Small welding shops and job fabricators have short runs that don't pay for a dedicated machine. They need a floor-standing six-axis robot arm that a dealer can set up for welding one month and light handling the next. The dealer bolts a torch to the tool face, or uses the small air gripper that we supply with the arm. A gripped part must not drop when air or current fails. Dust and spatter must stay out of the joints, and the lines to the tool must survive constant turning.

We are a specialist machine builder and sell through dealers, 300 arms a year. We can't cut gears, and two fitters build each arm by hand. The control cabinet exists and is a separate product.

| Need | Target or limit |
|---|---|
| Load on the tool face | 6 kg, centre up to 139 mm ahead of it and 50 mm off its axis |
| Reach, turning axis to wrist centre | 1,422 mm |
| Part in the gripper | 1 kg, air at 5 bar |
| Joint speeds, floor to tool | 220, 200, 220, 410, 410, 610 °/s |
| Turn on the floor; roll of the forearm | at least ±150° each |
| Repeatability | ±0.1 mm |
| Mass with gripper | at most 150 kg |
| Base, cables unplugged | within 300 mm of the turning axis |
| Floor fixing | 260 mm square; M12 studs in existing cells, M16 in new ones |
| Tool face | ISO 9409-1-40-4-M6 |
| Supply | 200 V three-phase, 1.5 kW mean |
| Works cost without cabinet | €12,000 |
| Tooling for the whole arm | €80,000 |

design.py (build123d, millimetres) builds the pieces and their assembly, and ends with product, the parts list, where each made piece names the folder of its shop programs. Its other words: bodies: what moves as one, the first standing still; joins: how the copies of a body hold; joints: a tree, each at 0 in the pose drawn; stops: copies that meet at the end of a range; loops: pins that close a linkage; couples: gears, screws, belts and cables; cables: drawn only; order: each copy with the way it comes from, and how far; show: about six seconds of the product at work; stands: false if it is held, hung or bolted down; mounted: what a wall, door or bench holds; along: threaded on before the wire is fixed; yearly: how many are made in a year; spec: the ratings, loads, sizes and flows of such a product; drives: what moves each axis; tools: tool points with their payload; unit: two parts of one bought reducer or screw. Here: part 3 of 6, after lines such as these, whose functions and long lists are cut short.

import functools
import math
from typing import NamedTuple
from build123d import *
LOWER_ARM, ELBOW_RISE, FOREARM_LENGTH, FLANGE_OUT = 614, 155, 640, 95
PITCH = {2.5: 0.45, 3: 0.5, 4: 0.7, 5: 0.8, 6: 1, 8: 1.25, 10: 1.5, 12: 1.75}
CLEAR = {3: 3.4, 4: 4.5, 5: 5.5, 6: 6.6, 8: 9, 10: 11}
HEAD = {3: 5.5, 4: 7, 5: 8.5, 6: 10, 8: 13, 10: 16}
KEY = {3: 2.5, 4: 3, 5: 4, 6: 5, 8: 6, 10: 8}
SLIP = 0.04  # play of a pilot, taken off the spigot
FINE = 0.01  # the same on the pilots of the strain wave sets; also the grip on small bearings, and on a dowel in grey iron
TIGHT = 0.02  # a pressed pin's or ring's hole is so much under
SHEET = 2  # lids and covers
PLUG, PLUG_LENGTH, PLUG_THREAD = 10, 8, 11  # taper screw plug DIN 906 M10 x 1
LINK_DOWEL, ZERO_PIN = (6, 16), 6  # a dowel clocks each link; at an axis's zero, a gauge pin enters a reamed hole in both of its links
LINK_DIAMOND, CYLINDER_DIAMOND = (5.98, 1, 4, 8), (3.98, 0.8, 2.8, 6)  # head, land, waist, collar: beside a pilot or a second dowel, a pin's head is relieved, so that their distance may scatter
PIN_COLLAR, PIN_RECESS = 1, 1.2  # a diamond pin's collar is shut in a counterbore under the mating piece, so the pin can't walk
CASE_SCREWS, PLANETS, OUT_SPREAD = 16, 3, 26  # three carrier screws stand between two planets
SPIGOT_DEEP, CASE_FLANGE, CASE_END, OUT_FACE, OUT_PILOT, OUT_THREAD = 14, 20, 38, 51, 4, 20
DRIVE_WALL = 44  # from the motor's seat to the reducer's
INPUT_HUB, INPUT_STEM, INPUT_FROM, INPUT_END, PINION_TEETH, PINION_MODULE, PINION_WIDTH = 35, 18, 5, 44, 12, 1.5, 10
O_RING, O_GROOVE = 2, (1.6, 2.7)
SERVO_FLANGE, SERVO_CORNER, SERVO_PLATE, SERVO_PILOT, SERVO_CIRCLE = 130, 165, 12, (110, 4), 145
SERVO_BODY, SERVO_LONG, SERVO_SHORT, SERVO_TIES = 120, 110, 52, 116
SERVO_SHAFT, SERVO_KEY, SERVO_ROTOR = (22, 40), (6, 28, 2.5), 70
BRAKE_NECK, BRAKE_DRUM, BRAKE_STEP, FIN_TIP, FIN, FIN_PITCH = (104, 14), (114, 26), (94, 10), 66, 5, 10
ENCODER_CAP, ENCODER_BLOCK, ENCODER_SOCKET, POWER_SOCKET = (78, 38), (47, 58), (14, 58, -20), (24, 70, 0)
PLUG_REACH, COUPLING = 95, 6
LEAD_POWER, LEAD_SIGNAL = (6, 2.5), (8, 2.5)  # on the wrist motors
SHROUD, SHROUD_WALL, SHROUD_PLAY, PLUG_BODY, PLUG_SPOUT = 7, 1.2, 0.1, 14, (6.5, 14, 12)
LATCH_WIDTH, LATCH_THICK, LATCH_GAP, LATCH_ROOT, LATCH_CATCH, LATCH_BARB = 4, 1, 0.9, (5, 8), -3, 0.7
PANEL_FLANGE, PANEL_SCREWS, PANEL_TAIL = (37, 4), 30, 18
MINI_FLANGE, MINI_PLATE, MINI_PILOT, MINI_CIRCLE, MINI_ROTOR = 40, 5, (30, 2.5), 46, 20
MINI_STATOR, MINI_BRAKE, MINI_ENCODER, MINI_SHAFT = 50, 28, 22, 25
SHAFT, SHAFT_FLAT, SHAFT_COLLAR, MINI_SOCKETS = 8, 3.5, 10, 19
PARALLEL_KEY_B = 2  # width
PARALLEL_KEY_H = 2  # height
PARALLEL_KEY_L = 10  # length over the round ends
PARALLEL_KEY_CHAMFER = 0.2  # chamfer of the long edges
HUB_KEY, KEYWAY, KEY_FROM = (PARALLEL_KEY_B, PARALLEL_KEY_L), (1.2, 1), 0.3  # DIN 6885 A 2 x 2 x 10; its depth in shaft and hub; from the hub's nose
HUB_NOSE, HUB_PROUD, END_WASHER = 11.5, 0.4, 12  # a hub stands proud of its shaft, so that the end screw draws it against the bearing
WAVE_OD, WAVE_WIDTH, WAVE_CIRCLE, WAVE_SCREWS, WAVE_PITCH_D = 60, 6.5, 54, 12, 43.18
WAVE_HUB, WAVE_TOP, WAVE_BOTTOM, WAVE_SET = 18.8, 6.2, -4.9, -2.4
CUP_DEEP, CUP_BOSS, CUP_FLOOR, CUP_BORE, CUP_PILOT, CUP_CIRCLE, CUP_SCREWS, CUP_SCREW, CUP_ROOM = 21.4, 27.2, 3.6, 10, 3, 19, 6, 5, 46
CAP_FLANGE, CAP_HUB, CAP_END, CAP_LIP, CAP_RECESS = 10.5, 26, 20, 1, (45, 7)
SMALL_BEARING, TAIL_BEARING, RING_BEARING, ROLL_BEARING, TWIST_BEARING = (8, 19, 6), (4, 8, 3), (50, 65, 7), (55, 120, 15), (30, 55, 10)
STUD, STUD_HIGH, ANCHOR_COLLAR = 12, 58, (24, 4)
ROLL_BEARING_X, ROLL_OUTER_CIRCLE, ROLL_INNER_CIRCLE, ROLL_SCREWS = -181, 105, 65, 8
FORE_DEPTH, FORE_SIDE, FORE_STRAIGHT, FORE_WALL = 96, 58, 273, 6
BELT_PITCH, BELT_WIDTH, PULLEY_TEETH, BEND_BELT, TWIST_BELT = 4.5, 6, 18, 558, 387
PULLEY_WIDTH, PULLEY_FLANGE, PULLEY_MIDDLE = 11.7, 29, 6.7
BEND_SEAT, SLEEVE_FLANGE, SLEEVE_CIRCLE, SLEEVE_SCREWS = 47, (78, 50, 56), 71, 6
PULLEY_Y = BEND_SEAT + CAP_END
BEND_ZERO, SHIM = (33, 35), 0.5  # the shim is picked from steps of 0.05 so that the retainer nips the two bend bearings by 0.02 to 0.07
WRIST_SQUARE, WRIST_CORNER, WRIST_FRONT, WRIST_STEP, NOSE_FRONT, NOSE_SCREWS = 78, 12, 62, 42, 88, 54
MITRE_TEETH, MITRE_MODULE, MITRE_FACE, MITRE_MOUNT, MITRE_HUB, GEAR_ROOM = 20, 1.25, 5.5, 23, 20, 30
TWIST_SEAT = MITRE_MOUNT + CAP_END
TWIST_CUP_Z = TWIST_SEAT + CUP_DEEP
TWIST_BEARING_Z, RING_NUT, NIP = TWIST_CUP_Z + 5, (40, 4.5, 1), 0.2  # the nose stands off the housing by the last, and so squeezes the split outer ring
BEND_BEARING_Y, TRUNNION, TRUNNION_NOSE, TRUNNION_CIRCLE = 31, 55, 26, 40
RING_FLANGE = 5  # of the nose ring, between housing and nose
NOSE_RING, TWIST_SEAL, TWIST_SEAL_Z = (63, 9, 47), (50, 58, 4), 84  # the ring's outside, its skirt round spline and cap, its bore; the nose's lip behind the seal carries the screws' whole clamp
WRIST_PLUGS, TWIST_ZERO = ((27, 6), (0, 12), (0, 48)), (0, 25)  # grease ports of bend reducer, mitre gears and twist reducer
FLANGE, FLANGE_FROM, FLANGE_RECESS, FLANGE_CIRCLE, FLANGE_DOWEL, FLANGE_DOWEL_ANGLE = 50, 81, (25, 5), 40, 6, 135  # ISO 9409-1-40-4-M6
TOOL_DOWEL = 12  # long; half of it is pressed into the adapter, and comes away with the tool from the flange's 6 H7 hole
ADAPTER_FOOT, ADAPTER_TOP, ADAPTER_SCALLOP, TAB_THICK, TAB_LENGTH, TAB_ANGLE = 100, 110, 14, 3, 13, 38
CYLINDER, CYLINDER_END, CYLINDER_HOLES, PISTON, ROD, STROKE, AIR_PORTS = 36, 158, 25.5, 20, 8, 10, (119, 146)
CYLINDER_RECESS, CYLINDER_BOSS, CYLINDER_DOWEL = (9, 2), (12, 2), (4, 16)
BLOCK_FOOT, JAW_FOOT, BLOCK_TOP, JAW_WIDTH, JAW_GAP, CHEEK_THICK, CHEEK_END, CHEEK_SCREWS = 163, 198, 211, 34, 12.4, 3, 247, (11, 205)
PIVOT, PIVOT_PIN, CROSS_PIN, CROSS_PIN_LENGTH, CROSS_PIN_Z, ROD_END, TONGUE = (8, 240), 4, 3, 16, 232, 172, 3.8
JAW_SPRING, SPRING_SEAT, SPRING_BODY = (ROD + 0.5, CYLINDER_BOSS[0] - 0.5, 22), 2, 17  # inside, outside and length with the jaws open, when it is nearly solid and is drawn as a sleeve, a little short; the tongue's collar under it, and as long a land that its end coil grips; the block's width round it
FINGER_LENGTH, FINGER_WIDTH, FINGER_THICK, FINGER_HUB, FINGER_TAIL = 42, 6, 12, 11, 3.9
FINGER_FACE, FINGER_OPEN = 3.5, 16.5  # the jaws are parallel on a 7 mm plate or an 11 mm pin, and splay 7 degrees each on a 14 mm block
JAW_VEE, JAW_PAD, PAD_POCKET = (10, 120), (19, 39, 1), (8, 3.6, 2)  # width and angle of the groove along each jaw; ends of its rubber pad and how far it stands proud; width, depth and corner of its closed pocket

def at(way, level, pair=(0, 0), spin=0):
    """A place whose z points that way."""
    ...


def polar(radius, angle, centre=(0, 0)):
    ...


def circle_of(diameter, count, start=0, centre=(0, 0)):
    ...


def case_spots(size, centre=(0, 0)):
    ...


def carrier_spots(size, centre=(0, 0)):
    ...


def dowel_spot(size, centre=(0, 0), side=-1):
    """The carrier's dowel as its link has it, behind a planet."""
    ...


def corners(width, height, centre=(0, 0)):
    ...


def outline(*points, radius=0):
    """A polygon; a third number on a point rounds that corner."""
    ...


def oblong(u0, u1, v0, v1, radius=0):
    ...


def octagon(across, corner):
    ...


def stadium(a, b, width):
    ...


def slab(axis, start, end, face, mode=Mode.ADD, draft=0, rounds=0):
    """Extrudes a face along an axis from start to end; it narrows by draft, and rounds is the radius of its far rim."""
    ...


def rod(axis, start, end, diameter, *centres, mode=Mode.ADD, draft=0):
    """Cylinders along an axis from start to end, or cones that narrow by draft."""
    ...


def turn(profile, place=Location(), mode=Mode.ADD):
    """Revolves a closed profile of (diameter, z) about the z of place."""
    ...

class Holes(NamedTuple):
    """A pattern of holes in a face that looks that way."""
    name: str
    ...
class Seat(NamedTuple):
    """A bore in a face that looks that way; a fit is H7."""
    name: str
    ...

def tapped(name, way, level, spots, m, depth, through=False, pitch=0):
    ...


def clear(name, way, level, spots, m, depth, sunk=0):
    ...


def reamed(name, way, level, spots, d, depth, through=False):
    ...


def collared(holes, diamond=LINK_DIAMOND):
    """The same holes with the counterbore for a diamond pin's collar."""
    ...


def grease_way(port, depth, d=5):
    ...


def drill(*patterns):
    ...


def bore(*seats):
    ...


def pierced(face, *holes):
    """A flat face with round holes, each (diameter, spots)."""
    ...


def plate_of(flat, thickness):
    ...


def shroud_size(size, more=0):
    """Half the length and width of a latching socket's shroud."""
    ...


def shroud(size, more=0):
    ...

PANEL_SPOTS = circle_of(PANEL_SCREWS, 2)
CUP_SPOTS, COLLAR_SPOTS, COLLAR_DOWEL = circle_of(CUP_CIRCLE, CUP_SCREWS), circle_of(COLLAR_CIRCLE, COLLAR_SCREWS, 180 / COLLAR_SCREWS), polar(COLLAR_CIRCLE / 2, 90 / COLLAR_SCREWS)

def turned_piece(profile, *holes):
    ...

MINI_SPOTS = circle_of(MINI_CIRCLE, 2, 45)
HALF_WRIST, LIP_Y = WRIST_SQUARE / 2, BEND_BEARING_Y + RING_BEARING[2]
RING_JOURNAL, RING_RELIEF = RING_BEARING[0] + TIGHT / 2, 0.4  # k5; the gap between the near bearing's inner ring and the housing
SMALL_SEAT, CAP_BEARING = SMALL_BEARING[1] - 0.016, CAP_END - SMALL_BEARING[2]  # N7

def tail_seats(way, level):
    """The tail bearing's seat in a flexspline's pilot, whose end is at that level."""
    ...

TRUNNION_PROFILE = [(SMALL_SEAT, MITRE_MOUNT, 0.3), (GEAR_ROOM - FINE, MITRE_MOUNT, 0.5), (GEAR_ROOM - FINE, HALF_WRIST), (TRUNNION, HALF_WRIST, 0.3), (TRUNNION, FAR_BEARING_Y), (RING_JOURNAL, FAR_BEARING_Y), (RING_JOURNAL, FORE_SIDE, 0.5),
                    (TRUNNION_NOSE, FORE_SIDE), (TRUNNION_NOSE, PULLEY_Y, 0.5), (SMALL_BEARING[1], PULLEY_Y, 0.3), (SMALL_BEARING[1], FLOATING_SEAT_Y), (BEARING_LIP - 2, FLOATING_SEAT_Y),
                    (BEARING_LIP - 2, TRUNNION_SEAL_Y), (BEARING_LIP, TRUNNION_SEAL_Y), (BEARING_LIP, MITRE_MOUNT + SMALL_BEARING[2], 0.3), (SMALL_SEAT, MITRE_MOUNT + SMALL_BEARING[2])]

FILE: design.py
TRUNNION_BOLTS = clear("screws", "+Z", FORE_SIDE, circle_of(TRUNNION_CIRCLE, 6), 4, FORE_SIDE - HALF_WRIST, 6)


def make_trunnion():
    return turned_piece(TRUNNION_PROFILE, TRUNNION_BOLTS)


def disc_flat(outer, inner, circle, count, start, m):
    with BuildSketch() as disc:
        Circle(outer / 2)
        Circle(inner / 2, mode=Mode.SUBTRACT)
        with PolarLocations(circle / 2, count, start):
            Circle(CLEAR[m] / 2, mode=Mode.SUBTRACT)
    return disc.face()


RETAINER = (SLEEVE_FLANGE[0] + 1, RING_BEARING[1] - 4, SLEEVE_CIRCLE, SLEEVE_SCREWS, 30, 3)
# Six M5 at 9 kN each hold a flexspline to 77 N m by friction.
CUP_WASHER = (CUP_BOSS + 2, SHAFT + 1.4, CUP_CIRCLE, CUP_SCREWS, 0, CUP_SCREW)


def make_bearing_retainer():
    return plate_of(disc_flat(*RETAINER), SHEET)


def make_cup_washer():
    return plate_of(disc_flat(*CUP_WASHER), SHEET)


class Shaft(NamedTuple):
    """A wrist shaft: its profile, the stretches with a flat, where each keyway begins, and the threads in its ends."""
    profile: list
    flats: list
    keyways: list
    ends: list


def end_thread(way, level):
    return tapped("end screw", way, level, [(0, 0)], 3, 7)


def input_shaft(hub):
    """The wave generator's flat is closed, and holds it along the shaft; a hub of that length sits behind the bearing."""
    end = CAP_END + hub - HUB_PROUD
    return Shaft([(0, TAIL_END), (TAIL_BEARING[0], TAIL_END, 0.3), (TAIL_BEARING[0], TAIL_ROOT), (SHAFT, TAIL_ROOT, 0.5), (SHAFT, WAVE_TOP), (SHAFT_COLLAR, WAVE_TOP), (SHAFT_COLLAR, CAP_BEARING, 0.4), (SHAFT, CAP_BEARING), (SHAFT, end, 0.3), (0, end)],
                 [(WAVE_SET - 2, WAVE_SET + 2)], [CAP_END + KEY_FROM], [end_thread("+Z", end)])


# Each pulley and mitre gear is keyed: the motors' peak of 0.95 N m presses a key's flank with 37 MPa.
# On the made shafts an end screw also clamps hub and inner ring against a shoulder, which sets the mitre gears' mesh.
MITRE_NOSE = 10  # from the apex to the gear's front
TAIL_END, TAIL_ROOT, MITRE_KEY = -CUP_DEEP - TAIL_BEARING[2], CUP_PILOT + 1 - CUP_DEEP, MITRE_MOUNT - KEY_FROM - HUB_KEY[1]
BEND_SHAFT, TWIST_SHAFT = input_shaft(PULLEY_WIDTH), input_shaft(MITRE_MOUNT - MITRE_NOSE)
CROSS_ENDS, CROSS_SHOULDERS = (MITRE_NOSE + HUB_PROUD, PULLEY_Y + PULLEY_WIDTH - HUB_PROUD), (MITRE_MOUNT + SMALL_BEARING[2], PULLEY_Y - SMALL_BEARING[2])
CROSS_SHAFT = Shaft([(0, CROSS_ENDS[0]), (SHAFT, CROSS_ENDS[0], 0.3), (SHAFT, CROSS_SHOULDERS[0]), (SHAFT_COLLAR, CROSS_SHOULDERS[0], 0.4), (SHAFT_COLLAR, CROSS_SHOULDERS[1], 0.4), (SHAFT, CROSS_SHOULDERS[1]),
                     (SHAFT, CROSS_ENDS[1], 0.3), (0, CROSS_ENDS[1])], [], [MITRE_KEY, PULLEY_Y + KEY_FROM], [end_thread(way, end) for way, end in zip(("-Z", "+Z"), CROSS_ENDS)])


def key_plan(start=0):
    width, length = HUB_KEY
    return stadium((0, start + width / 2), (0, start + length - width / 2), width)


def wrist_shaft(sizes, key_side="X"):
    with BuildPart() as shaft:
        turn(sizes.profile)
        for low, high in sizes.flats:
            slab("Z", low, high, oblong(SHAFT_FLAT, SHAFT, -SHAFT, SHAFT), Mode.SUBTRACT)
        for start in sizes.keyways:
            slab(key_side, SHAFT / 2 - KEYWAY[0], SHAFT / 2, key_plan(start), Mode.SUBTRACT)
        drill(*sizes.ends)
    return shaft.part


def make_bend_shaft():
    return wrist_shaft(BEND_SHAFT)


def make_twist_shaft():
    return wrist_shaft(TWIST_SHAFT)


def make_cross_shaft():
    return wrist_shaft(CROSS_SHAFT)


def end_washer_flat():
    return pierced(Face(Wire.make_circle(END_WASHER / 2)), (CLEAR[3], [(0, 0)]))


def make_end_washer():
    return plate_of(end_washer_flat(), SHEET)


CUP_SEAT_Y, CAP_SEAT_Z = BEND_SEAT - CUP_DEEP, TWIST_SEAT - CAP_FLANGE
HOUSING_FRONT, RING_FOOT, UNIT_PLAY = WRIST_FRONT - RING_FLANGE, TWIST_SEAT - NOSE_RING[1], 0.3
NOSE_SPOTS, SPLINE_SPOTS = corners(NOSE_SCREWS, NOSE_SCREWS), circle_of(WAVE_CIRCLE, WAVE_SCREWS, 15)

WRIST_SEATS = [Seat("bend bearing seat", "+Y", HALF_WRIST, (0, 0), RING_BEARING[1] - TIGHT, HALF_WRIST - BEND_BEARING_Y),
               Seat("inner ring relief", "+Y", BEND_BEARING_Y, (0, 0), RING_BEARING[1] - 5, RING_RELIEF, False, 0),
               Seat("trunnion pilot", "-Y", -HALF_WRIST, (0, 0), GEAR_ROOM, HALF_WRIST + GEAR_ROOM / 2),
               Seat("nose ring seat", "+Z", HOUSING_FRONT, (0, 0), NOSE_RING[0], HOUSING_FRONT - RING_FOOT + UNIT_PLAY),
               Seat("cap room", "+Z", RING_FOOT - UNIT_PLAY, (0, 0), WAVE_OD + UNIT_PLAY, RING_FOOT - CAP_SEAT_Z, False, 0),
               Seat("gear room", "+Z", CAP_SEAT_Z - UNIT_PLAY, (0, 0), GEAR_ROOM - 1, CAP_SEAT_Z - UNIT_PLAY, False, 0)]
BEND_TAIL = tail_seats("+Y", CUP_SEAT_Y + CUP_PILOT)
# A nipple goes into one port, and the old grease leaves by the other; the twist's ports open on the nose ring.
WRIST_PORTS = [tapped("grease ports", way, side * HALF_WRIST, spots, 6, depth, through) for spots, depth, through in ((WRIST_PLUGS[:2], 7.5, False), (WRIST_PLUGS[2:], 8, True)) for way, side in (("+X", 1), ("-X", -1))]
WRIST_WAYS = [grease_way(port._replace(spots=[spot]), HALF_WRIST - inside, 3) for port in WRIST_PORTS[:2] for spot, inside in zip(WRIST_PLUGS, (20, 12))]
WRIST_HOLES = [tapped("flexspline screws", "+Y", CUP_SEAT_Y, CUP_SPOTS, CUP_SCREW, CUP_SEAT_Y - GEAR_ROOM / 2, True), tapped("trunnion screws", "-Y", -HALF_WRIST, circle_of(TRUNNION_CIRCLE, 6), 4, 9),
               Holes("room for the screws' heads", "+Z", CAP_SEAT_Z - UNIT_PLAY, SPLINE_SPOTS, 6.2, 3.2), tapped("nose screws", "+Z", HOUSING_FRONT, NOSE_SPOTS, 4, 10), *WRIST_PORTS, *WRIST_WAYS,
               reamed("bend's zero pin", "-Y", -HALF_WRIST, [BEND_ZERO], ZERO_PIN, 6), reamed("twist's zero pin", "-X", -HALF_WRIST, [TWIST_ZERO], ZERO_PIN, 4)]  # the twist's gauge reaches from there to the flange's dowel


def wrist_side():
    return outline((-HALF_WRIST, HOUSING_FRONT), (-HALF_WRIST, -HALF_WRIST, HALF_WRIST - 1), (HALF_WRIST, -HALF_WRIST, HALF_WRIST - 1), (HALF_WRIST, HOUSING_FRONT))


def make_wrist_housing():
    with BuildPart() as wrist:
        slab("Y", -HALF_WRIST, HALF_WRIST, wrist_side())
        split(bisect_by=Plane.XY.offset(WRIST_STEP), keep=Keep.BOTTOM)
        slab("Z", WRIST_STEP, HOUSING_FRONT, octagon(WRIST_SQUARE, WRIST_CORNER))
        bore(*WRIST_SEATS)
        turn([(CUP_BORE - FINE, CUP_SEAT_Y), (CUP_ROOM, CUP_SEAT_Y), (CUP_ROOM, HALF_WRIST), (0, HALF_WRIST), (0, CUP_SEAT_Y + CUP_PILOT), (CUP_BORE - FINE, CUP_SEAT_Y + CUP_PILOT, 0.3)], at("+Y", 0), Mode.SUBTRACT)
        bore(*BEND_TAIL)
        drill(*WRIST_HOLES)
    return wrist.part


TWIST_BEARING_END, NOSE_BACK = TWIST_BEARING_Z + TWIST_BEARING[2], WRIST_FRONT + NIP
NOSE_SEATS = [Seat("ring seat", "-Z", NOSE_BACK, (0, 0), NOSE_RING[0], TWIST_BEARING_END - NOSE_BACK),
              Seat("flange way", "-Z", TWIST_BEARING_END, (0, 0), FLANGE + 1, TWIST_SEAL_Z - TWIST_BEARING_END, False, 0), Seat("seal seat", "+Z", NOSE_FRONT, (0, 0), TWIST_SEAL[1], NOSE_FRONT - TWIST_SEAL_Z)]
NOSE_BOLTS = clear("screws", "+Z", NOSE_FRONT, NOSE_SPOTS, 4, NOSE_FRONT - NOSE_BACK, 4.5)


def make_wrist_nose():
    with BuildPart() as nose:
        slab("Z", NOSE_BACK, NOSE_FRONT, octagon(WRIST_SQUARE, WRIST_CORNER))
        bore(*NOSE_SEATS)
        drill(NOSE_BOLTS)
    return nose.part


# The nose ring is the twist reducer's case. On the bench the flexspline is meshed with the circular spline in plain view, and the wave generator goes in last.
# The unit then slides into the housing; the nose's four screws hold its flange to 100 N m by friction.
NOSE_RING_PROFILE = [(WAVE_OD, RING_FOOT, 0.4), (NOSE_RING[0] - SLIP, RING_FOOT, 0.4), (NOSE_RING[0] - SLIP, HOUSING_FRONT), (WRIST_SQUARE + 18, HOUSING_FRONT), (WRIST_SQUARE + 18, WRIST_FRONT), (NOSE_RING[0] - SLIP, WRIST_FRONT),
                     (NOSE_RING[0] - SLIP, TWIST_BEARING_END - NIP, 0.5), (TWIST_BEARING[1], TWIST_BEARING_END - NIP, 0.5), (TWIST_BEARING[1], TWIST_BEARING_Z), (NOSE_RING[2], TWIST_BEARING_Z), (NOSE_RING[2], TWIST_SEAT), (WAVE_OD, TWIST_SEAT)]
NOSE_RING_HOLES = [tapped("circular spline screws", "-Z", TWIST_SEAT, SPLINE_SPOTS, 3, 7), clear("nose screws", "-Z", HOUSING_FRONT, NOSE_SPOTS, 4, RING_FLANGE),
                   *[Holes("grease way", way, side * NOSE_RING[0] / 2, WRIST_PLUGS[2:], 3, (NOSE_RING[0] - NOSE_RING[2]) / 2 + 0.5, through=True) for way, side in (("+X", 1), ("-X", -1))]]


def make_nose_ring():
    with BuildPart() as ring:
        turn(NOSE_RING_PROFILE)
        slab("Z", RING_FOOT, NOSE_FRONT, octagon(WRIST_SQUARE, WRIST_CORNER), Mode.INTERSECT)
        drill(*NOSE_RING_HOLES)
    return ring.part


# The ring nut clamps the twist bearing's inner ring on the flange; a pin spanner turns it.
NUT_BACK = TWIST_BEARING_Z - RING_NUT[1]
RING_NUT_PROFILE = [(TWIST_BEARING[0], NUT_BACK), (RING_NUT[0], NUT_BACK, 0.5), (RING_NUT[0], TWIST_BEARING_Z, 0.3), (TWIST_BEARING[0], TWIST_BEARING_Z)]
SPANNER_HOLES = Holes("spanner holes", "-Z", NUT_BACK, circle_of((TWIST_BEARING[0] + RING_NUT[0]) / 2, 2), 2.5, RING_NUT[1], through=True)


def make_ring_nut():
    return turned_piece(RING_NUT_PROFILE, SPANNER_HOLES)


FLANGE_NECK, TWIST_JOURNAL, THREAD_END = 37, TWIST_BEARING[0] + TIGHT / 2, TWIST_BEARING_Z + 1
FLANGE_PROFILE = [(0, TWIST_CUP_Z - CUP_PILOT), (CUP_BORE - FINE, TWIST_CUP_Z - CUP_PILOT, 0.3), (CUP_BORE - FINE, TWIST_CUP_Z), (TWIST_BEARING[0], TWIST_CUP_Z, 0.6), (TWIST_BEARING[0], THREAD_END), (TWIST_JOURNAL, THREAD_END + 1),
                  (TWIST_JOURNAL, TWIST_BEARING_END), (FLANGE_NECK, TWIST_BEARING_END), (FLANGE_NECK, FLANGE_FROM), (FLANGE, FLANGE_FROM, 0.8), (FLANGE, FLANGE_OUT, 0.8), (FLANGE_RECESS[0], FLANGE_OUT, 0.5),
                  (FLANGE_RECESS[0], FLANGE_OUT - FLANGE_RECESS[1]), (0, FLANGE_OUT - FLANGE_RECESS[1])]
TWIST_TAIL = tail_seats("-Z", TWIST_CUP_Z - CUP_PILOT)
TOOL_SPOTS, DOWEL_SPOT = circle_of(FLANGE_CIRCLE, 4), polar(FLANGE_CIRCLE / 2, FLANGE_DOWEL_ANGLE)
FLANGE_HOLES = [tapped("tool screws", "+Z", FLANGE_OUT, TOOL_SPOTS, 6, 9), reamed("tool dowel", "+Z", FLANGE_OUT, [DOWEL_SPOT], FLANGE_DOWEL, TOOL_DOWEL / 2 + 1), tapped("flexspline screws", "-Z", TWIST_CUP_Z, CUP_SPOTS, CUP_SCREW, 12)]


def make_tool_flange():
    with BuildPart() as flange:
        turn(FLANGE_PROFILE)
        bore(*TWIST_TAIL)
        drill(*FLANGE_HOLES)
    return flange.part


# ---------------------------------------------------------------- gripper

# Two long screws hold the gripper on the adapter's spigot and dowel; two short ones keep it together when it is taken off.
CYLINDER_SPOTS, UNIT_SPOTS = (corners(CYLINDER_HOLES, CYLINDER_HOLES)[k::2] for k in (0, 1))
CYLINDER_FOOT = ADAPTER_TOP + TAB_THICK
SPIGOT_TOP = CYLINDER_FOOT + CYLINDER_RECESS[1] - 0.2
ADAPTER_BOLTS = clear("tool screws", "+Z", ADAPTER_FOOT, TOOL_SPOTS, 6, ADAPTER_FOOT - FLANGE_OUT)
ADAPTER_HOLES = [ADAPTER_BOLTS, tapped("cylinder screws", "+Z", ADAPTER_TOP, CYLINDER_SPOTS, 4, 9), reamed("dowel", "-Z", FLANGE_OUT, [DOWEL_SPOT], FLANGE_DOWEL - TIGHT, TOOL_DOWEL / 2),
                 collared(reamed("cylinder's dowel", "+Z", ADAPTER_TOP, UNIT_SPOTS[:1], CYLINDER_DOWEL[0] - TIGHT, CYLINDER_DOWEL[1] / 2), CYLINDER_DIAMOND)]


def adapter_plan():
    """As wide as the cylinder, with a scallop round each bolt's head."""
    return pierced(oblong(-CYLINDER / 2, CYLINDER / 2, -CYLINDER / 2, CYLINDER / 2, 2), (ADAPTER_SCALLOP, TOOL_SPOTS))


def make_tool_adapter():
    with BuildPart() as adapter:
        slab("Z", ADAPTER_FOOT, ADAPTER_TOP, adapter_plan())
        turn([(0, FLANGE_OUT - 4), (FLANGE_RECESS[0] - SLIP, FLANGE_OUT - 4, 0.5), (FLANGE_RECESS[0] - SLIP, FLANGE_OUT), (FLANGE, FLANGE_OUT), (FLANGE, ADAPTER_FOOT), (0, ADAPTER_FOOT)])
        turn([(0, ADAPTER_TOP), (CYLINDER_RECESS[0] - SLIP, ADAPTER_TOP), (CYLINDER_RECESS[0] - SLIP, SPIGOT_TOP, 0.5), (0, SPIGOT_TOP)])
        drill(*ADAPTER_HOLES)
    return adapter.part


TAB_BEND, TAB_RADIUS, TAB_WIDTH, TAB_ROUND = CYLINDER / 2 + 1, 4, CYLINDER, 8
TAB_HOLES = [(CLEAR[4], [*CYLINDER_SPOTS, UNIT_SPOTS[0]]), (CYLINDER_RECESS[0] + 0.5, [(0, 0)])]


def make_hose_tab():
    """A guard between adapter and cylinder, bent back past the adapter's edge."""
    centre, t, r, a = (TAB_BEND, -TAB_RADIUS), TAB_THICK, TAB_RADIUS, 90 - TAB_ANGLE
    with BuildSketch() as side:
        with BuildLine():
            inner, outer = (polar(radius, a, centre) for radius in (r, r + t))
            Polyline((TAB_BEND, 0), (-CYLINDER / 2, 0), (-CYLINDER / 2, t), (TAB_BEND, t))
            RadiusArc((TAB_BEND, t), outer, r + t)
            Polyline(outer, polar(TAB_LENGTH, -TAB_ANGLE, outer), polar(TAB_LENGTH, -TAB_ANGLE, inner), inner)
            RadiusArc((TAB_BEND, 0), inner, r)
        make_face()
    with BuildPart() as tab:
        slab("Y", -TAB_WIDTH / 2, TAB_WIDTH / 2, side.face())
        fillet([edge for edge in tab.edges() if edge.center().X > TAB_BEND + TAB_LENGTH / 2 and abs(edge.length - t) < 0.01], TAB_ROUND)
        for d, spots in TAB_HOLES:
            rod("Z", 0, t, d, *spots, mode=Mode.SUBTRACT)
    return tab.part


CHEEK_SPOTS, PIVOT_SPOTS = ([(side * x, z) for side in (1, -1)] for x, z in (CHEEK_SCREWS, PIVOT))
BLOCK_BOLTS = clear("cylinder screws", "+Z", BLOCK_FOOT, [*CYLINDER_SPOTS, *UNIT_SPOTS], 4, BLOCK_FOOT - CYLINDER_END)
BLOCK_PILOT = Seat("cylinder's pilot and spring room", "-Z", CYLINDER_END, (0, 0), CYLINDER_BOSS[0], ROD_END + SPRING_SEAT + JAW_SPRING[2] - CYLINDER_END)
BLOCK_HOLES = [BLOCK_BOLTS, Holes("rod way", "+Z", BLOCK_TOP, [(0, 0)], ROD + 1, BLOCK_TOP - CYLINDER_END, through=True), tapped("cheek screws", "+Y", JAW_GAP / 2, CHEEK_SPOTS, 3, JAW_GAP, True)]


def make_gripper_block():
    with BuildPart() as block:
        slab("Z", CYLINDER_END, BLOCK_FOOT, oblong(-CYLINDER / 2, CYLINDER / 2, -CYLINDER / 2, CYLINDER / 2, 2))
        slab("Z", BLOCK_FOOT, JAW_FOOT, oblong(-JAW_WIDTH / 2, JAW_WIDTH / 2, -SPRING_BODY / 2, SPRING_BODY / 2))
        slab("Z", BLOCK_FOOT, BLOCK_TOP, oblong(-JAW_WIDTH / 2, JAW_WIDTH / 2, -JAW_GAP / 2, JAW_GAP / 2))
        bore(BLOCK_PILOT)
        drill(*BLOCK_HOLES)
    return block.part


CHEEK_HOLES = [Holes("pivots", "+Z", CHEEK_THICK, PIVOT_SPOTS, PIVOT_PIN - TIGHT, CHEEK_THICK, "ream", True), clear("screws", "+Z", CHEEK_THICK, CHEEK_SPOTS, 3, CHEEK_THICK)]
COUNTERSINK = 6.9  # for ISO 10642 M3
CHEEK_PINHOLES, GUIDE_DEEP = Holes("pinholes", "+Z", CHEEK_THICK, [(x, CHEEK_SCREWS[1] + 2) for x in (-3.5, 3.5)], 2, CHEEK_THICK, through=True), 2


def cheek_flat():
    return pierced(outline((-JAW_WIDTH / 2, JAW_FOOT + 0.5, 1), (JAW_WIDTH / 2, JAW_FOOT + 0.5, 1), (JAW_WIDTH / 2, CHEEK_END, 9), (-JAW_WIDTH / 2, CHEEK_END, 9)), (3, [(x, z) for x in (-12, 12) for z in (BLOCK_TOP + 3, BLOCK_TOP + 15)]))


def pin_guide():
    """The cross pin's ends run in a groove in each cheek, so the fingers can't twist it."""
    return stadium((0, CROSS_PIN_Z - STROKE - 0.5), (0, CROSS_PIN_Z + 0.5), CROSS_PIN + 0.05)


def make_gripper_cheek():
    with BuildPart() as cheek:
        extrude(cheek_flat(), CHEEK_THICK)
        slab("Z", 0, GUIDE_DEEP, pin_guide(), Mode.SUBTRACT)
        drill(*CHEEK_HOLES, CHEEK_PINHOLES)
        with Locations(*[(*p, CHEEK_THICK) for p in CHEEK_SPOTS]):
            CounterSinkHole(CLEAR[3] / 2, COUNTERSINK / 2, counter_sink_angle=90)
    return cheek.part


TAIL_ANGLE = FINGER_OPEN - 90 - math.degrees(math.atan2(PIVOT[0], PIVOT[1] - CROSS_PIN_Z))
SLOT_ENDS = [math.hypot(PIVOT[0], PIVOT[1] - z) for z in (CROSS_PIN_Z + 0.5, CROSS_PIN_Z - STROKE - 0.5)]
VEE_DEEP = JAW_VEE[0] / 2 / math.tan(math.radians(JAW_VEE[1] / 2))
FINGER_HOLE = Holes("pivot", "+Z", FINGER_THICK / 2, [(0, 0)], PIVOT_PIN + 0.05, FINGER_THICK, "ream", True)


def finger_side(tail):
    """The finger with its jaw along y, about its pivot: hub and jaw, with or without the slotted tail."""
    back = FINGER_WIDTH - FINGER_FACE
    with BuildSketch() as side:
        Circle(FINGER_HUB / 2)
        add(outline((-FINGER_FACE, 0), (back, 0), (back, FINGER_LENGTH, 3), (-FINGER_FACE, FINGER_LENGTH, 2)))
        if tail:
            add(stadium((0, 0), polar(SLOT_ENDS[1], TAIL_ANGLE), 8))
        fillet([v for v in side.vertices() if abs(math.hypot(v.X, v.Y) - FINGER_HUB / 2) < 0.01 and abs(v.Y) > 0.01], 3.2)
    return side.face()


def finger_slot():
    return stadium(*[polar(r, TAIL_ANGLE) for r in SLOT_ENDS], CROSS_PIN + 0.1)


def jaw_vee(out=0):
    """The groove's section in x and z, moved so far out of the jaw."""
    return [(-FINGER_FACE - out, JAW_VEE[0] / 2), (VEE_DEEP - FINGER_FACE - out, 0), (-FINGER_FACE - out, -JAW_VEE[0] / 2)]


def pad_plan():
    return oblong(*JAW_PAD[:2], -PAD_POCKET[0] / 2, PAD_POCKET[0] / 2, PAD_POCKET[2])


def make_finger():
    low = -FINGER_THICK / 2
    with BuildPart() as finger:
        slab("Z", low, -low, finger_side(False))
        slab("Z", low, low + FINGER_TAIL, finger_side(True))
        slab("Z", low, -low, finger_slot(), Mode.SUBTRACT)
        slab("Y", JAW_PAD[0], FINGER_LENGTH, outline(*jaw_vee()), Mode.SUBTRACT)
        turn([(0, 0), (JAW_VEE[0], 0), (0, -VEE_DEEP)], at("-X", -FINGER_FACE, (JAW_PAD[0], 0)), Mode.SUBTRACT)
        slab("X", -FINGER_FACE, PAD_POCKET[1] - FINGER_FACE, pad_plan(), Mode.SUBTRACT)
        drill(FINGER_HOLE)
    return finger.part


def make_jaw_pad():
    """Oil-proof rubber, glued into the pocket, whose end wall takes the pull of the work."""
    floor = PAD_POCKET[1] - FINGER_FACE
    with BuildPart() as pad:
        slab("Y", *JAW_PAD[:2], outline(*jaw_vee(JAW_PAD[2] / math.sin(math.radians(JAW_VEE[1] / 2))), (floor, -JAW_VEE[0] / 2), (floor, JAW_VEE[0] / 2)))
        slab("X", floor, -FINGER_WIDTH, pad_plan(), Mode.INTERSECT)
    return pad.part


TONGUE_STUD, TONGUE_END = 7, CROSS_PIN_Z + 3.5
TONGUE_PROFILE = [(0, ROD_END - TONGUE_STUD), (4, ROD_END - TONGUE_STUD, 0.5), (4, ROD_END - 1.2), (3, ROD_END - 1.2), (3, ROD_END), (JAW_SPRING[1], ROD_END), (JAW_SPRING[1], ROD_END + SPRING_SEAT), (JAW_SPRING[0] + TIGHT, ROD_END + SPRING_SEAT), (JAW_SPRING[0] + TIGHT, ROD_END + 2 * SPRING_SEAT, 0.2), (ROD, ROD_END + 2 * SPRING_SEAT), (ROD, TONGUE_END, 0.5), (0, TONGUE_END)]
TONGUE_HOLE = Holes("cross pin", "+Y", TONGUE / 2, [(0, CROSS_PIN_Z)], CROSS_PIN - TIGHT, TONGUE, "ream", True)


def make_tongue():
    with BuildPart() as tongue:
        turn(TONGUE_PROFILE)
        for side in (-1, 1):
            slab("Y", side * TONGUE / 2, side * ROD, oblong(-ROD, ROD, BLOCK_TOP + 2, CHEEK_END), Mode.SUBTRACT)
        drill(TONGUE_HOLE)
    return tongue.part


# ---------------------------------------------------------------- bought parts

def hexagon(across):
    return outline(*circle_of(across / math.cos(math.pi / 6), 6))


@functools.cache
def make_screw(kind, m, length):
    """ISO 4762 cap, ISO 7380 button, ISO 10642 countersunk, ISO 4026 set or ISO 4017 hexagon screw."""
    shank, head = [(m, -length, 0.6 * PITCH[m]), (0, -length)], HEAD[m]
    if kind == "ISO4017":
        with BuildPart() as screw:
            slab("Z", 0, 2 * m / 3, hexagon(head))
            turn([(0, 2 * m / 3), (1.2 * head, 2 * m / 3, 0.1 * head), (1.2 * head, 0), (0, 0)], mode=Mode.INTERSECT)
            turn([(0, 0), (m, 0), *shank])
        return screw.part
    profile, top, key = {"ISO4762": ([(0, m), (head, m, m / 10), (head, 0), (m, 0), *shank], m, KEY[m]),
                         "ISO7380": ([(0, 0.55 * m), (0.8 * m, 0.55 * m), (1.7 * m, 0.25 * m), (1.9 * m, 0.08 * m), (1.9 * m, 0), (m, 0), *shank], 0.55 * m, 0.65 * m),
                         "ISO10642": ([(0, 0), (2.24 * m, 0), (m, -0.62 * m), *shank], 0, 0.65 * m), "ISO4026": ([(0, 0), (m, 0), *shank], 0, m / 2)}[kind]
    with BuildPart() as screw:
        turn(profile)
        slab("Z", top, top - 0.45 * m, hexagon(key), Mode.SUBTRACT)
    return screw.part


def make_dowel(d, length):
    return turned_piece([(0, 0), (d, 0, d / 10), (d, length, d / 10), (0, length)])


def make_diamond_pin(size, diamond):
    """The round shank is pressed in up to the collar or the hole's floor; the head is relieved along x, and locates by its two lands."""
    (d, length), (tip, land, waist, collar) = size, (v / 2 for v in diamond)
    with BuildPart() as pin:
        slab("Z", 0, length / 2, oblong(-d, d, -d, d))
        slab("Z", length / 2, length, outline((waist, 0), (land, tip), (-land, tip), (-waist, 0), (-land, -tip), (land, -tip)))
        turn([(0, 0), (d, 0, d / 10), (d, length / 2), (2 * tip, length / 2), (2 * tip, length, d / 10), (0, length)], mode=Mode.INTERSECT)
        if collar:
            rod("Z", length / 2 - PIN_RECESS, length / 2 - PIN_RECESS + PIN_COLLAR, 2 * collar)
    return pin.part


def make_pivot_pin():
    return turned_piece([(0, -18), (PIVOT_PIN, -18, 0.4), (PIVOT_PIN, 0), (7, 0), (7, 2, 1), (2, 2), (0, 1.4)])


def make_anchor_stud():
    return turned_piece([(0, 0), (STUD, 0), (STUD, -STUD_HIGH, 0.6), (0, -STUD_HIGH)])  # it goes on into the floor, but is drawn to there


def make_nut(m, across, high):
    with BuildPart() as nut:
        slab("Z", 0, high, hexagon(across))
        turn([(m, 0), (1.2 * across, 0, 0.095 * across), (1.2 * across, high, 0.095 * across), (m, high)], mode=Mode.INTERSECT)
    return nut.part


def make_screw_plug():
    with BuildPart() as plug:
        turn([(0, 0), (PLUG, 0, 0.6), (PLUG, -PLUG_LENGTH, 0.6), (0, -PLUG_LENGTH)])
        slab("Z", 0, -4, hexagon(5), Mode.SUBTRACT)
    return plug.part


def make_ring(inner, outer, width, edge=0.25):
    return turned_piece([(inner, 0, edge), (outer, 0, edge), (outer, width, edge), (inner, width, edge)])


def make_miniature_ring(sizes, outer):
    """One ring of a miniature ball bearing; balls and shields are drawn with the outer one"""
    gap = sizes[0] + (sizes[1] - sizes[0]) / 3
    return make_ring(gap + 0.4, *sizes[1:]) if outer else make_ring(sizes[0], gap, sizes[2])


def make_split_ring(inner, outer, width, gap):
    """A circlip or a spring washer, as it sits."""
    with BuildPart() as ring:
        turn([(inner, 0), (outer, 0), (outer, width), (inner, width)])
        slab("Z", 0, width, oblong(-gap / 2, gap / 2, -outer, 0), Mode.SUBTRACT)
    return ring.part


def bearing_ring(sizes, outer, crossed=True):
    """One ring of a rolling bearing; the rollers or balls are drawn as a ridge on the inner one"""
    bore_, outside, width = sizes
    pitch, half = (bore_ + outside) / 2 - 1, min((outside - bore_) / 8, width / 3.6)
    if outer:
        return [(outside, 0, 0.4), (outside, width, 0.4), (pitch + 2.5, width), (pitch + 2.5, width / 2 + half), (pitch + 0.6 + 2 * half + 0.6 * (not crossed), width / 2), (pitch + 2.5, width / 2 - half), (pitch + 2.5, 0)]
    return [(bore_, 0, 0.4), (pitch - 1, 0), (pitch - 1, width / 2 - half), (pitch, width / 2 - half), (pitch + 2 * half, width / 2), (pitch, width / 2 + half), (pitch - 1, width / 2 + half), (pitch - 1, width), (bore_, width, 0.4)]


ROLL_OUTER_BOLTS = clear("outer ring", "+Z", ROLL_BEARING[2], circle_of(ROLL_OUTER_CIRCLE, ROLL_SCREWS), 5, ROLL_BEARING[2], 5.4)
ROLL_INNER_THREADS = tapped("inner ring", "+Z", ROLL_BEARING[2], circle_of(ROLL_INNER_CIRCLE, ROLL_SCREWS), 5, ROLL_BEARING[2], True)


def make_lip_seal(shaft, outside, width):
    """The open side with the spring faces the grease at +z. Its rubber case is 0.2 over, and is drawn as it sits"""
    h = outside - shaft
    return turned_piece([(outside, 0, 0.4), (outside, width, 0.4), (outside - 0.26 * h, width), (outside - 0.28 * h, 0.28 * width), (shaft + 0.5 * width, 0.28 * width), (shaft + 0.7 * width, 0.8 * width),
                         (shaft + 0.45 * width, 0.95 * width), (shaft, 0.76 * width), (shaft, 0.68 * width), (shaft + 0.3 * width, 0.28 * width), (shaft + 0.4 * width, 0)])


def make_o_ring(size):
    with BuildPart() as ring:
        Torus(size.spigot / 2 - O_GROOVE[0] + O_RING / 2, O_RING / 2)
    return ring.part


def make_grease_nipple():
    with BuildPart() as nipple:
        turn([(0, -5.5), (6, -5.5, 0.6), (6, 3), (4.6, 3), (4.6, 5.5), (6.4, 7), (6.4, 8.2), (4, 10), (0, 10)])
        slab("Z", 0, 3, hexagon(7))
    return nipple.part


def case_bolts(size):
    return clear("case", "+Z", CASE_FLANGE, case_spots(size), size.case_screw, CASE_FLANGE)


def carrier_threads(size):
    return tapped("carrier", "+Z", OUT_FACE, carrier_spots(size), size.out_screw, OUT_THREAD)


def make_cycloid_case(size):
    """The ring of pins in the middle, and the tracks of the two main bearings at the ends."""
    spigot, inside, groove, middle = size.spigot - SLIP, size.carrier + 1, size.spigot - 2 * O_GROOVE[0], -SPIGOT_DEEP / 2
    return turned_piece([(inside, -SPIGOT_DEEP), (spigot, -SPIGOT_DEEP, 1), (spigot, middle - O_GROOVE[1] / 2), (groove, middle - O_GROOVE[1] / 2), (groove, middle + O_GROOVE[1] / 2), (spigot, middle + O_GROOVE[1] / 2),
                         (spigot, 0), (size.flange, 0, 0.5), (size.flange, CASE_FLANGE, 0.5), (size.spigot - 1, CASE_FLANGE), (size.spigot - 1, CASE_END, 1), (inside, CASE_END), (inside, 33), (inside + 8, 29), (inside - 4, 23),
                         (inside - 4, 1), (inside + 8, -5), (inside, -9)], case_bolts(size))


def make_cycloid_carrier(size):
    """Two flanges with the main bearings, the two cycloid discs between them, three crankshafts with their planet gears."""
    d, planets = size.carrier, circle_of(size.carrier * 0.24 + 23, PLANETS)
    with BuildPart() as carrier:
        turn([(INPUT_HUB + 3, -12), (d, -12, 0.5), (d, -9), (d + 8, -5), (d - 4, 1), (d - 20, 1), (d - 20, 2), (d - 4, 2), (d - 4, 11.5), (d - 20, 11.5), (d - 20, 12.5), (d - 4, 12.5), (d - 4, 22), (d - 20, 22), (d - 20, 23),
              (d - 4, 23), (d + 8, 29), (d, 33), (d, OUT_FACE, 0.5), (24, OUT_FACE), (24, 4), (INPUT_HUB + 3, 4)])
        rod("Z", INPUT_END - PINION_WIDTH - 2, OUT_FACE, d * 0.24 + 2, *planets, mode=Mode.SUBTRACT)
        rod("Z", INPUT_END - PINION_WIDTH, INPUT_END, d * 0.24, *planets)
        rod("Z", INPUT_END - PINION_WIDTH - 3, INPUT_END + 3, 11, *planets)
        rod("Z", -12, -8, d * 0.26, *circle_of(d * 0.64, PLANETS), mode=Mode.SUBTRACT)
        drill(carrier_threads(size), reamed("dowel", "+Z", OUT_FACE, [dowel_spot(size, side=1)], LINK_DOWEL[0], LINK_DOWEL[1] / 2 + 1))
    return carrier.part


def make_input_gear():
    """z from the motor's flange; keyed, and drawn onto the shaft's end by a screw."""
    pitch, end = PINION_TEETH * PINION_MODULE / 2, DRIVE_WALL + INPUT_END
    teeth = [polar(pitch + PINION_MODULE * r, 360 / PINION_TEETH * (k + a)) for k in range(PINION_TEETH) for r, a in ((-1.25, -0.3), (0, -0.25), (1, -0.1), (1, 0.1), (0, 0.25), (-1.25, 0.3))]
    with BuildPart() as gear:
        turn([(SERVO_SHAFT[0], INPUT_FROM, 0.5), (INPUT_HUB, INPUT_FROM, 0.5), (INPUT_HUB, DRIVE_WALL + 2, 1.5), (INPUT_STEM, DRIVE_WALL + 2), (INPUT_STEM, end - PINION_WIDTH), (CLEAR[6], end - PINION_WIDTH), (CLEAR[6], SERVO_SHAFT[1]), SERVO_SHAFT])
        slab("Z", end - PINION_WIDTH, end, pierced(outline(*teeth), (CLEAR[6], [(0, 0)])))
        slab("Z", INPUT_FROM, SERVO_SHAFT[1], oblong(0, SERVO_SHAFT[0] / 2 + SERVO_KEY[2] + 0.3, -SERVO_KEY[0] / 2, SERVO_KEY[0] / 2), Mode.SUBTRACT)
    return gear.part


SERVO_BOLTS = clear("flange", "-Z", -SERVO_PLATE, circle_of(SERVO_CIRCLE, 4, 45), 8, SERVO_PLATE)
SERVO_END_THREAD = tapped("shaft end", "+Z", SERVO_SHAFT[1], [(0, 0)], 6, 15)


def make_servo_stator(length):
    """Flange face on z = 0, the shaft along +z."""
    with BuildPart() as frame:
        slab("Z", -SERVO_PLATE, -length, octagon(SERVO_BODY, 24))
        for spin in (0, 90):
            for y in (-28, 28):
                slab("Z", -SERVO_PLATE, -length + 4, oblong(-SERVO_BODY / 2 - 2, SERVO_BODY / 2 + 2, y - 3, y + 3).rotate(Axis.Z, spin))
        rod("Z", -SERVO_PLATE, -length, 18, *SERVO_BOLTS.spots, mode=Mode.SUBTRACT)
        slab("Z", 0, -SERVO_PLATE, oblong(-SERVO_FLANGE / 2, SERVO_FLANGE / 2, -SERVO_FLANGE / 2, SERVO_FLANGE / 2))
        rod("Z", 0, -length, SERVO_CORNER, mode=Mode.INTERSECT)
        turn([(0, 0), (SERVO_PILOT[0], 0), (*SERVO_PILOT, 0.5), (0, SERVO_PILOT[1])])
        turn([(0, 5), (25.2, 5), (25.2, -16), (SERVO_BODY - 14, -16), (SERVO_BODY - 14, -22), (SERVO_ROTOR + 1.5, -22), (SERVO_ROTOR + 1.5, 8 - length), (25.2, 8 - length), (25.2, -length), (0, -length)], mode=Mode.SUBTRACT)
        drill(SERVO_BOLTS)
        for spot in circle_of(SERVO_TIES, 4, 45):  # the tie bolts' heads
            rod("Z", -length, -length - 5, HEAD[5], spot)
            slab("Z", -length - 5, -length - 2, Pos(*spot) * hexagon(KEY[5]), Mode.SUBTRACT)
    return frame.part


BRAKE_LENGTH = BRAKE_NECK[1] + BRAKE_DRUM[1] + BRAKE_STEP[1]
SOCKET_Z = (-BRAKE_NECK[1] - BRAKE_DRUM[1] / 2, -BRAKE_LENGTH - ENCODER_CAP[1] / 2)


def make_servo_rotor(length):
    """Keyed shaft, magnet core, brake disc and encoder disc."""
    brake, disc = -length - 18, -length - BRAKE_LENGTH - 12
    with BuildPart() as rotor:
        turn([(0, SERVO_SHAFT[1]), (*SERVO_SHAFT, 0.5), (SERVO_SHAFT[0], 3), (25, 3), (25, -23), (SERVO_ROTOR, -23), (SERVO_ROTOR, 10 - length), (25, 10 - length), (25, brake), (84, brake), (84, brake - 5), (20, brake - 5),
              (20, disc), (44, disc), (44, disc - 2), (0, disc - 2)])
        slab("X", 8, SERVO_SHAFT[0] / 2 + SERVO_KEY[2], stadium((0, 12), (0, 6 + SERVO_KEY[1]), SERVO_KEY[0]))
        drill(SERVO_END_THREAD)
    return rotor.part


def make_servo_brake():
    """z from the stator's back; finned, with the power socket."""
    neck, drum = -BRAKE_NECK[1], -BRAKE_NECK[1] - BRAKE_DRUM[1]
    with BuildPart() as brake:
        turn([(25.2, 0), (BRAKE_NECK[0], 0), (BRAKE_NECK[0], neck), (BRAKE_DRUM[0], neck, 2), (BRAKE_DRUM[0], drum, 3), (BRAKE_STEP[0], drum), (BRAKE_STEP[0], -BRAKE_LENGTH, 2), (20.2, -BRAKE_LENGTH), (20.2, -23.4), (88, -23.4), (88, -17.6), (25.2, -17.6)])
        with Locations(*[Rot(0, 0, side + FIN_PITCH * (k - 2.5)) * Pos(FIN_TIP - 6, 0, (neck + drum) / 2) for side in (90, 180, 270) for k in range(6)]):
            Box(12, FIN, BRAKE_DRUM[1] - 4)
        slab("X", 48, POWER_SOCKET[1] - 8, oblong(-17, 17, drum - 3, neck + 3, 3))
        rod("X", 50, POWER_SOCKET[1], POWER_SOCKET[0], (0, SOCKET_Z[0]))
        rod("Z", drum + 1, drum - 5, 8, *circle_of(BRAKE_DRUM[0] - 11, 4, 45))
    return brake.part


def make_servo_encoder():
    end = -BRAKE_LENGTH - ENCODER_CAP[1]
    with BuildPart() as cap:
        slab("Z", -BRAKE_LENGTH, end, Face(Wire.make_circle(ENCODER_CAP[0] / 2)), rounds=4)
        slab("Z", -BRAKE_LENGTH, end + 3, oblong(10, ENCODER_BLOCK[0], -ENCODER_BLOCK[1] / 2, ENCODER_BLOCK[1] / 2, 3))
        rod("Z", -BRAKE_LENGTH, -BRAKE_LENGTH - 8, 9, *circle_of(ENCODER_CAP[0] + 4, 3, 60))
        rod("X", ENCODER_BLOCK[0] - 1, ENCODER_SOCKET[1], ENCODER_SOCKET[0], (ENCODER_SOCKET[2], SOCKET_Z[1]))
        rod("Z", -BRAKE_LENGTH, end + 14, 60, mode=Mode.SUBTRACT)
    return cap.part


def plug_outlet(socket, angled):
    return at("+X", socket[0] + 2, (0, socket[0] / 2 + 6)) if angled else Pos(0, 0, PLUG_REACH - socket[1])


def make_plug(socket, angled=False):
    """A keyed round plug, straight or angled, with a threaded coupling ring; z from the socket's mouth."""
    d, outlet = socket[0], plug_outlet(socket, angled)
    with BuildPart() as plug:
        turn([(0, 0), (d, 0), (d, -COUPLING), (d + 5, -COUPLING, 0.5), (d + 5, 6, 0.5), (d + 1, 6), (d + 1, d + 4, 4) if angled else (d + 1, 10), (0, d + 4 if angled else 10)])
        tail = -d - 2 if angled else 9 - outlet.position.Z
        turn([(0, tail), (d - 3, tail), (d - 3, -5), (d * 0.55, 0), (0, 0)], outlet)
    return plug.part


def latch_shroud(size):
    """A socket's shroud with a barb at each end and a key in one corner; z from its mouth."""
    end, side = shroud_size(size)
    with BuildPart() as socket:
        slab("Z", 0, -SHROUD, shroud(size))
        slab("Z", 0, -COUPLING - 0.2, shroud(size, -SHROUD_WALL), Mode.SUBTRACT)
        rod("Z", 0, -SHROUD, 2, (end - SHROUD_WALL, side - SHROUD_WALL))
        for x in (-1, 1):
            slab("Y", -LATCH_WIDTH / 2, LATCH_WIDTH / 2, outline((x * end, LATCH_CATCH), (x * (end + LATCH_BARB), LATCH_CATCH), (x * (end + LATCH_BARB), LATCH_CATCH + 0.6), (x * end, LATCH_CATCH + 2.4)))
    return socket.part


def latch_outlet(angled):
    return at("+X", PLUG_SPOUT[1], (0, PLUG_SPOUT[2])) if angled else Pos(0, 0, PLUG_BODY)


def make_latch_plug(size, angled=False):
    """Pushed on until its two latches catch; z from the socket's mouth."""
    end, side = shroud_size(size)
    arm, hook, tip = end + LATCH_GAP, LATCH_CATCH - SHROUD_PLAY, LATCH_CATCH - 2.5
    latch = [(end, LATCH_ROOT[1]), (arm + LATCH_THICK, LATCH_ROOT[1]), (arm + LATCH_THICK, tip), (arm, tip), (arm - LATCH_BARB, hook - 0.6), (arm - LATCH_BARB, hook), (arm, hook), (arm, LATCH_ROOT[0]), (end, LATCH_ROOT[0])]
    with BuildPart() as plug:
        slab("Z", 0, -COUPLING, shroud(size, -SHROUD_WALL - SHROUD_PLAY))
        rod("Z", 0, -COUPLING, 2 + 2 * SHROUD_PLAY, (end - SHROUD_WALL, side - SHROUD_WALL), mode=Mode.SUBTRACT)
        slab("Z", 0, PLUG_BODY + 2 * angled, shroud(size))
        for x in (-1, 1):
            slab("Y", -LATCH_WIDTH / 2, LATCH_WIDTH / 2, outline(*[(x * u, z) for u, z in latch]))
        if angled:
            rod("X", 0, PLUG_SPOUT[1], PLUG_SPOUT[0], (0, PLUG_SPOUT[2]))
    return plug.part


PANEL_THREADS = tapped("screws", "+Z", -SHROUD - SHEET, PANEL_SPOTS, 3, PANEL_FLANGE[1], True)

def make_latch_socket(size):
    """On a lead's end; its flange lies behind the plug plate."""
    mouth_, (length, thick), side = latch_shroud(size), PANEL_FLANGE, shroud_size(size)[1]
    with BuildPart() as socket:
        add(mouth_)
        slab("Z", -SHROUD, -PANEL_TAIL, shroud(size))
        slab("Z", PANEL_THREADS.level, PANEL_THREADS.level - thick, oblong(-length / 2, length / 2, -side, side, 2))
        drill(PANEL_THREADS)
    return socket.part


MINI_BOLTS = clear("flange", "-Z", -MINI_PLATE, MINI_SPOTS, 4, MINI_PLATE)
MINI_LENGTH = MINI_STATOR + MINI_BRAKE + MINI_ENCODER
MINI_MOUTHS = [at("-Z", -MINI_LENGTH - SHROUD, (0, side * MINI_SOCKETS / 2)) for side in (1, -1)]  # power and encoder, on the motor's back


def mini_body(start, end, *rooms):
    with BuildPart() as body:
        slab("Z", -start, -end, octagon(MINI_FLANGE, 5))
        rod("Z", -max(start, MINI_PLATE), -end, 9.5, *circle_of(MINI_CIRCLE + 1, 4, 45), mode=Mode.SUBTRACT)
        for d, a, b in rooms:
            rod("Z", -a, -b, d, mode=Mode.SUBTRACT)
    return body.part


def make_mini_stator():
    body = mini_body(0, MINI_STATOR, (MINI_ROTOR + 1, 9, MINI_STATOR - 5))
    with BuildPart() as stator:
        add(body)
        rod("Z", 0, MINI_PILOT[1], MINI_PILOT[0])
        rod("Z", MINI_PILOT[1], -MINI_STATOR, SHAFT + 0.2, mode=Mode.SUBTRACT)
        drill(MINI_BOLTS)
    return stator.part


def make_mini_brake():
    return mini_body(MINI_STATOR, MINI_STATOR + MINI_BRAKE, (SHAFT + 0.2, MINI_STATOR, MINI_LENGTH), (30, MINI_STATOR + 5.7, MINI_STATOR + 9.3))


def make_mini_encoder():
    body = mini_body(MINI_STATOR + MINI_BRAKE, MINI_LENGTH, (30, MINI_STATOR + MINI_BRAKE, MINI_LENGTH - 8))
    sockets = [place * latch_shroud(size) for place, size in zip(MINI_MOUTHS, (LEAD_POWER, LEAD_SIGNAL))]
    with BuildPart() as encoder:
        add(body)
        add(sockets)
    return encoder.part


def make_mini_rotor():
    brake, disc = -MINI_STATOR - 6, -MINI_STATOR - MINI_BRAKE - 6
    profile = [(0, MINI_SHAFT), (SHAFT, MINI_SHAFT, 0.3), (SHAFT, -10), (MINI_ROTOR, -10), (MINI_ROTOR, 6 - MINI_STATOR), (SHAFT, 6 - MINI_STATOR), (SHAFT, brake), (28, brake), (28, brake - 3), (SHAFT, brake - 3),
               (SHAFT, disc), (24, disc), (24, disc - 1.5), (0, disc - 1.5)]
    return wrist_shaft(Shaft(profile, [(MINI_SHAFT - 14, MINI_SHAFT)], [PULLEY_Y - FORE_SIDE + KEY_FROM], []), "Y")


def make_parallel_key_key():
    with BuildPart() as key:
        with BuildSketch():
            SlotOverall(PARALLEL_KEY_L, PARALLEL_KEY_B)
        extrude(amount=PARALLEL_KEY_H)
        chamfer(key.faces().sort_by(Axis.Z)[0].edges() + key.faces().sort_by(Axis.Z)[-1].edges(), PARALLEL_KEY_CHAMFER)
    return key.part


def hub_keyway():
    return oblong(0, SHAFT / 2 + KEYWAY[1], -HUB_KEY[0] / 2, HUB_KEY[0] / 2)


def set_thread(z, outside):
    """The radial M3 of a hub on a wrist shaft."""
    return tapped("set screw", "+X", outside / 2, [(0, z)], 3, outside / 2 - SHAFT_FLAT, True)


KEY_TOP, KEY_SEAT = SHAFT / 2 - KEYWAY[0] + PARALLEL_KEY_H, at("+X", SHAFT / 2 - KEYWAY[0], (0, PARALLEL_KEY_L / 2), 90)
PULLEY_SET_THREADS = [set_thread(PULLEY_MIDDLE, 25), set_thread(PULLEY_MIDDLE, 25)._replace(way="-Y", level=-12.5)]
WAVE_SET_THREADS = [set_thread(WAVE_SET, WAVE_HUB), set_thread(WAVE_SET, WAVE_HUB)._replace(way="+Y")]


def make_circular_spline():
    inside = 1.002 * WAVE_PITCH_D  # the fine teeth are drawn as smooth faces
    return turned_piece([(inside, 0), (WAVE_OD, 0, 0.5), (WAVE_OD, WAVE_WIDTH, 0.5), (inside, WAVE_WIDTH)], clear("screws", "+Z", WAVE_WIDTH, circle_of(WAVE_CIRCLE, WAVE_SCREWS), 3, WAVE_WIDTH))


def make_flexspline():
    d, low = 0.993 * WAVE_PITCH_D, -CUP_DEEP
    return turned_piece([(CUP_BORE, low), (CUP_BOSS, low), (CUP_BOSS, low + 0.3), (d - 4, low + 0.3), (d - 0.5, low + 2), (d - 0.5, -0.5), (d, 0), (d, WAVE_WIDTH), (d - 1.6, WAVE_WIDTH), (d - 1.6, low + 2.3), (d - 4.6, low + 0.8),
                         (CUP_BOSS, low + 0.8), (CUP_BOSS, low + CUP_FLOOR), (CUP_BORE, low + CUP_FLOOR)], clear("screws", "-Z", low, CUP_SPOTS, CUP_SCREW, CUP_FLOOR))


def make_wave_generator():
    """The hub points into the cup; its Oldham coupling is drawn solid"""
    d = 0.95 * WAVE_PITCH_D
    return turned_piece([(SHAFT, WAVE_TOP), (d, WAVE_TOP), (d, 0), (d - 3, 0), (d - 3, 2), (d - 8, 2), (d - 8, 0), (WAVE_HUB, 0), (WAVE_HUB, WAVE_BOTTOM, 0.3), (SHAFT, WAVE_BOTTOM)], *WAVE_SET_THREADS)


def make_mitre_gear():
    """z from the apex of the pitch cone."""
    m, cone = MITRE_MODULE, MITRE_TEETH * MITRE_MODULE / math.sqrt(2)
    flank = [(-1.35, 0.96), (-0.5, 0.88), (0, 0.73), (0.5, 0.55), (1, 0.32)]  # height and half thickness, in modules
    place = lambda k, h, w=0: Vector((cone + h * m) / math.sqrt(2), w * m, (cone - h * m) / math.sqrt(2)) * k
    small, heel = 1 - MITRE_FACE / cone, place(1, -1.25)
    tooth = Solid.make_loft([Wire.make_polygon([place(k, h, w) for h, w in flank] + [place(k, h, -w) for h, w in flank[::-1]]) for k in (small + 0.002, 0.998)], True)
    with BuildPart() as gear:
        turn([(SHAFT, MITRE_NOSE), (2 * (heel.X + heel.Z) * small - 2 * MITRE_NOSE, MITRE_NOSE), (2 * heel.X * small, heel.Z * small), (2 * heel.X, heel.Z), (MITRE_HUB, heel.X + heel.Z - MITRE_HUB / 2),
              (MITRE_HUB, MITRE_MOUNT - CAP_LIP - 0.5, 0.3), (HUB_NOSE, MITRE_MOUNT - CAP_LIP - 0.5), (HUB_NOSE, MITRE_MOUNT), (SHAFT, MITRE_MOUNT)])
        with PolarLocations(0, MITRE_TEETH):
            add(tooth)
        slab("Z", MITRE_NOSE, MITRE_MOUNT, hub_keyway(), Mode.SUBTRACT)
    return gear.part


PITCH_RADIUS, BELT_LAND, BELT_BACK = PULLEY_TEETH * BELT_PITCH / math.tau, 0.38, 0.72
BELT_TOOTH = ((-1.3, 0), (-0.7, 1.6), (0.7, 1.6), (1.3, 0))  # along the belt, depth below the land


def make_pulley():
    r, face = PITCH_RADIUS - BELT_LAND, BELT_WIDTH / 2 + 1
    teeth = [polar(r - depth * 1.1, 360 * k / PULLEY_TEETH + math.degrees(u * 1.12 / PITCH_RADIUS)) for k in range(PULLEY_TEETH) for u, depth in BELT_TOOTH]
    with BuildPart() as pulley:
        slab("Z", PULLEY_MIDDLE - face, PULLEY_MIDDLE + face, outline(*teeth))
        rod("Z", 0, PULLEY_MIDDLE, HUB_NOSE)
        for low in (PULLEY_MIDDLE - face - 1, PULLEY_MIDDLE + face):
            rod("Z", low, low + 1, PULLEY_FLANGE)
        rod("Z", 0, PULLEY_WIDTH, SHAFT, mode=Mode.SUBTRACT)
        slab("Z", 0, PULLEY_WIDTH, hub_keyway(), Mode.SUBTRACT)
        drill(*PULLEY_SET_THREADS)
    return pulley.part
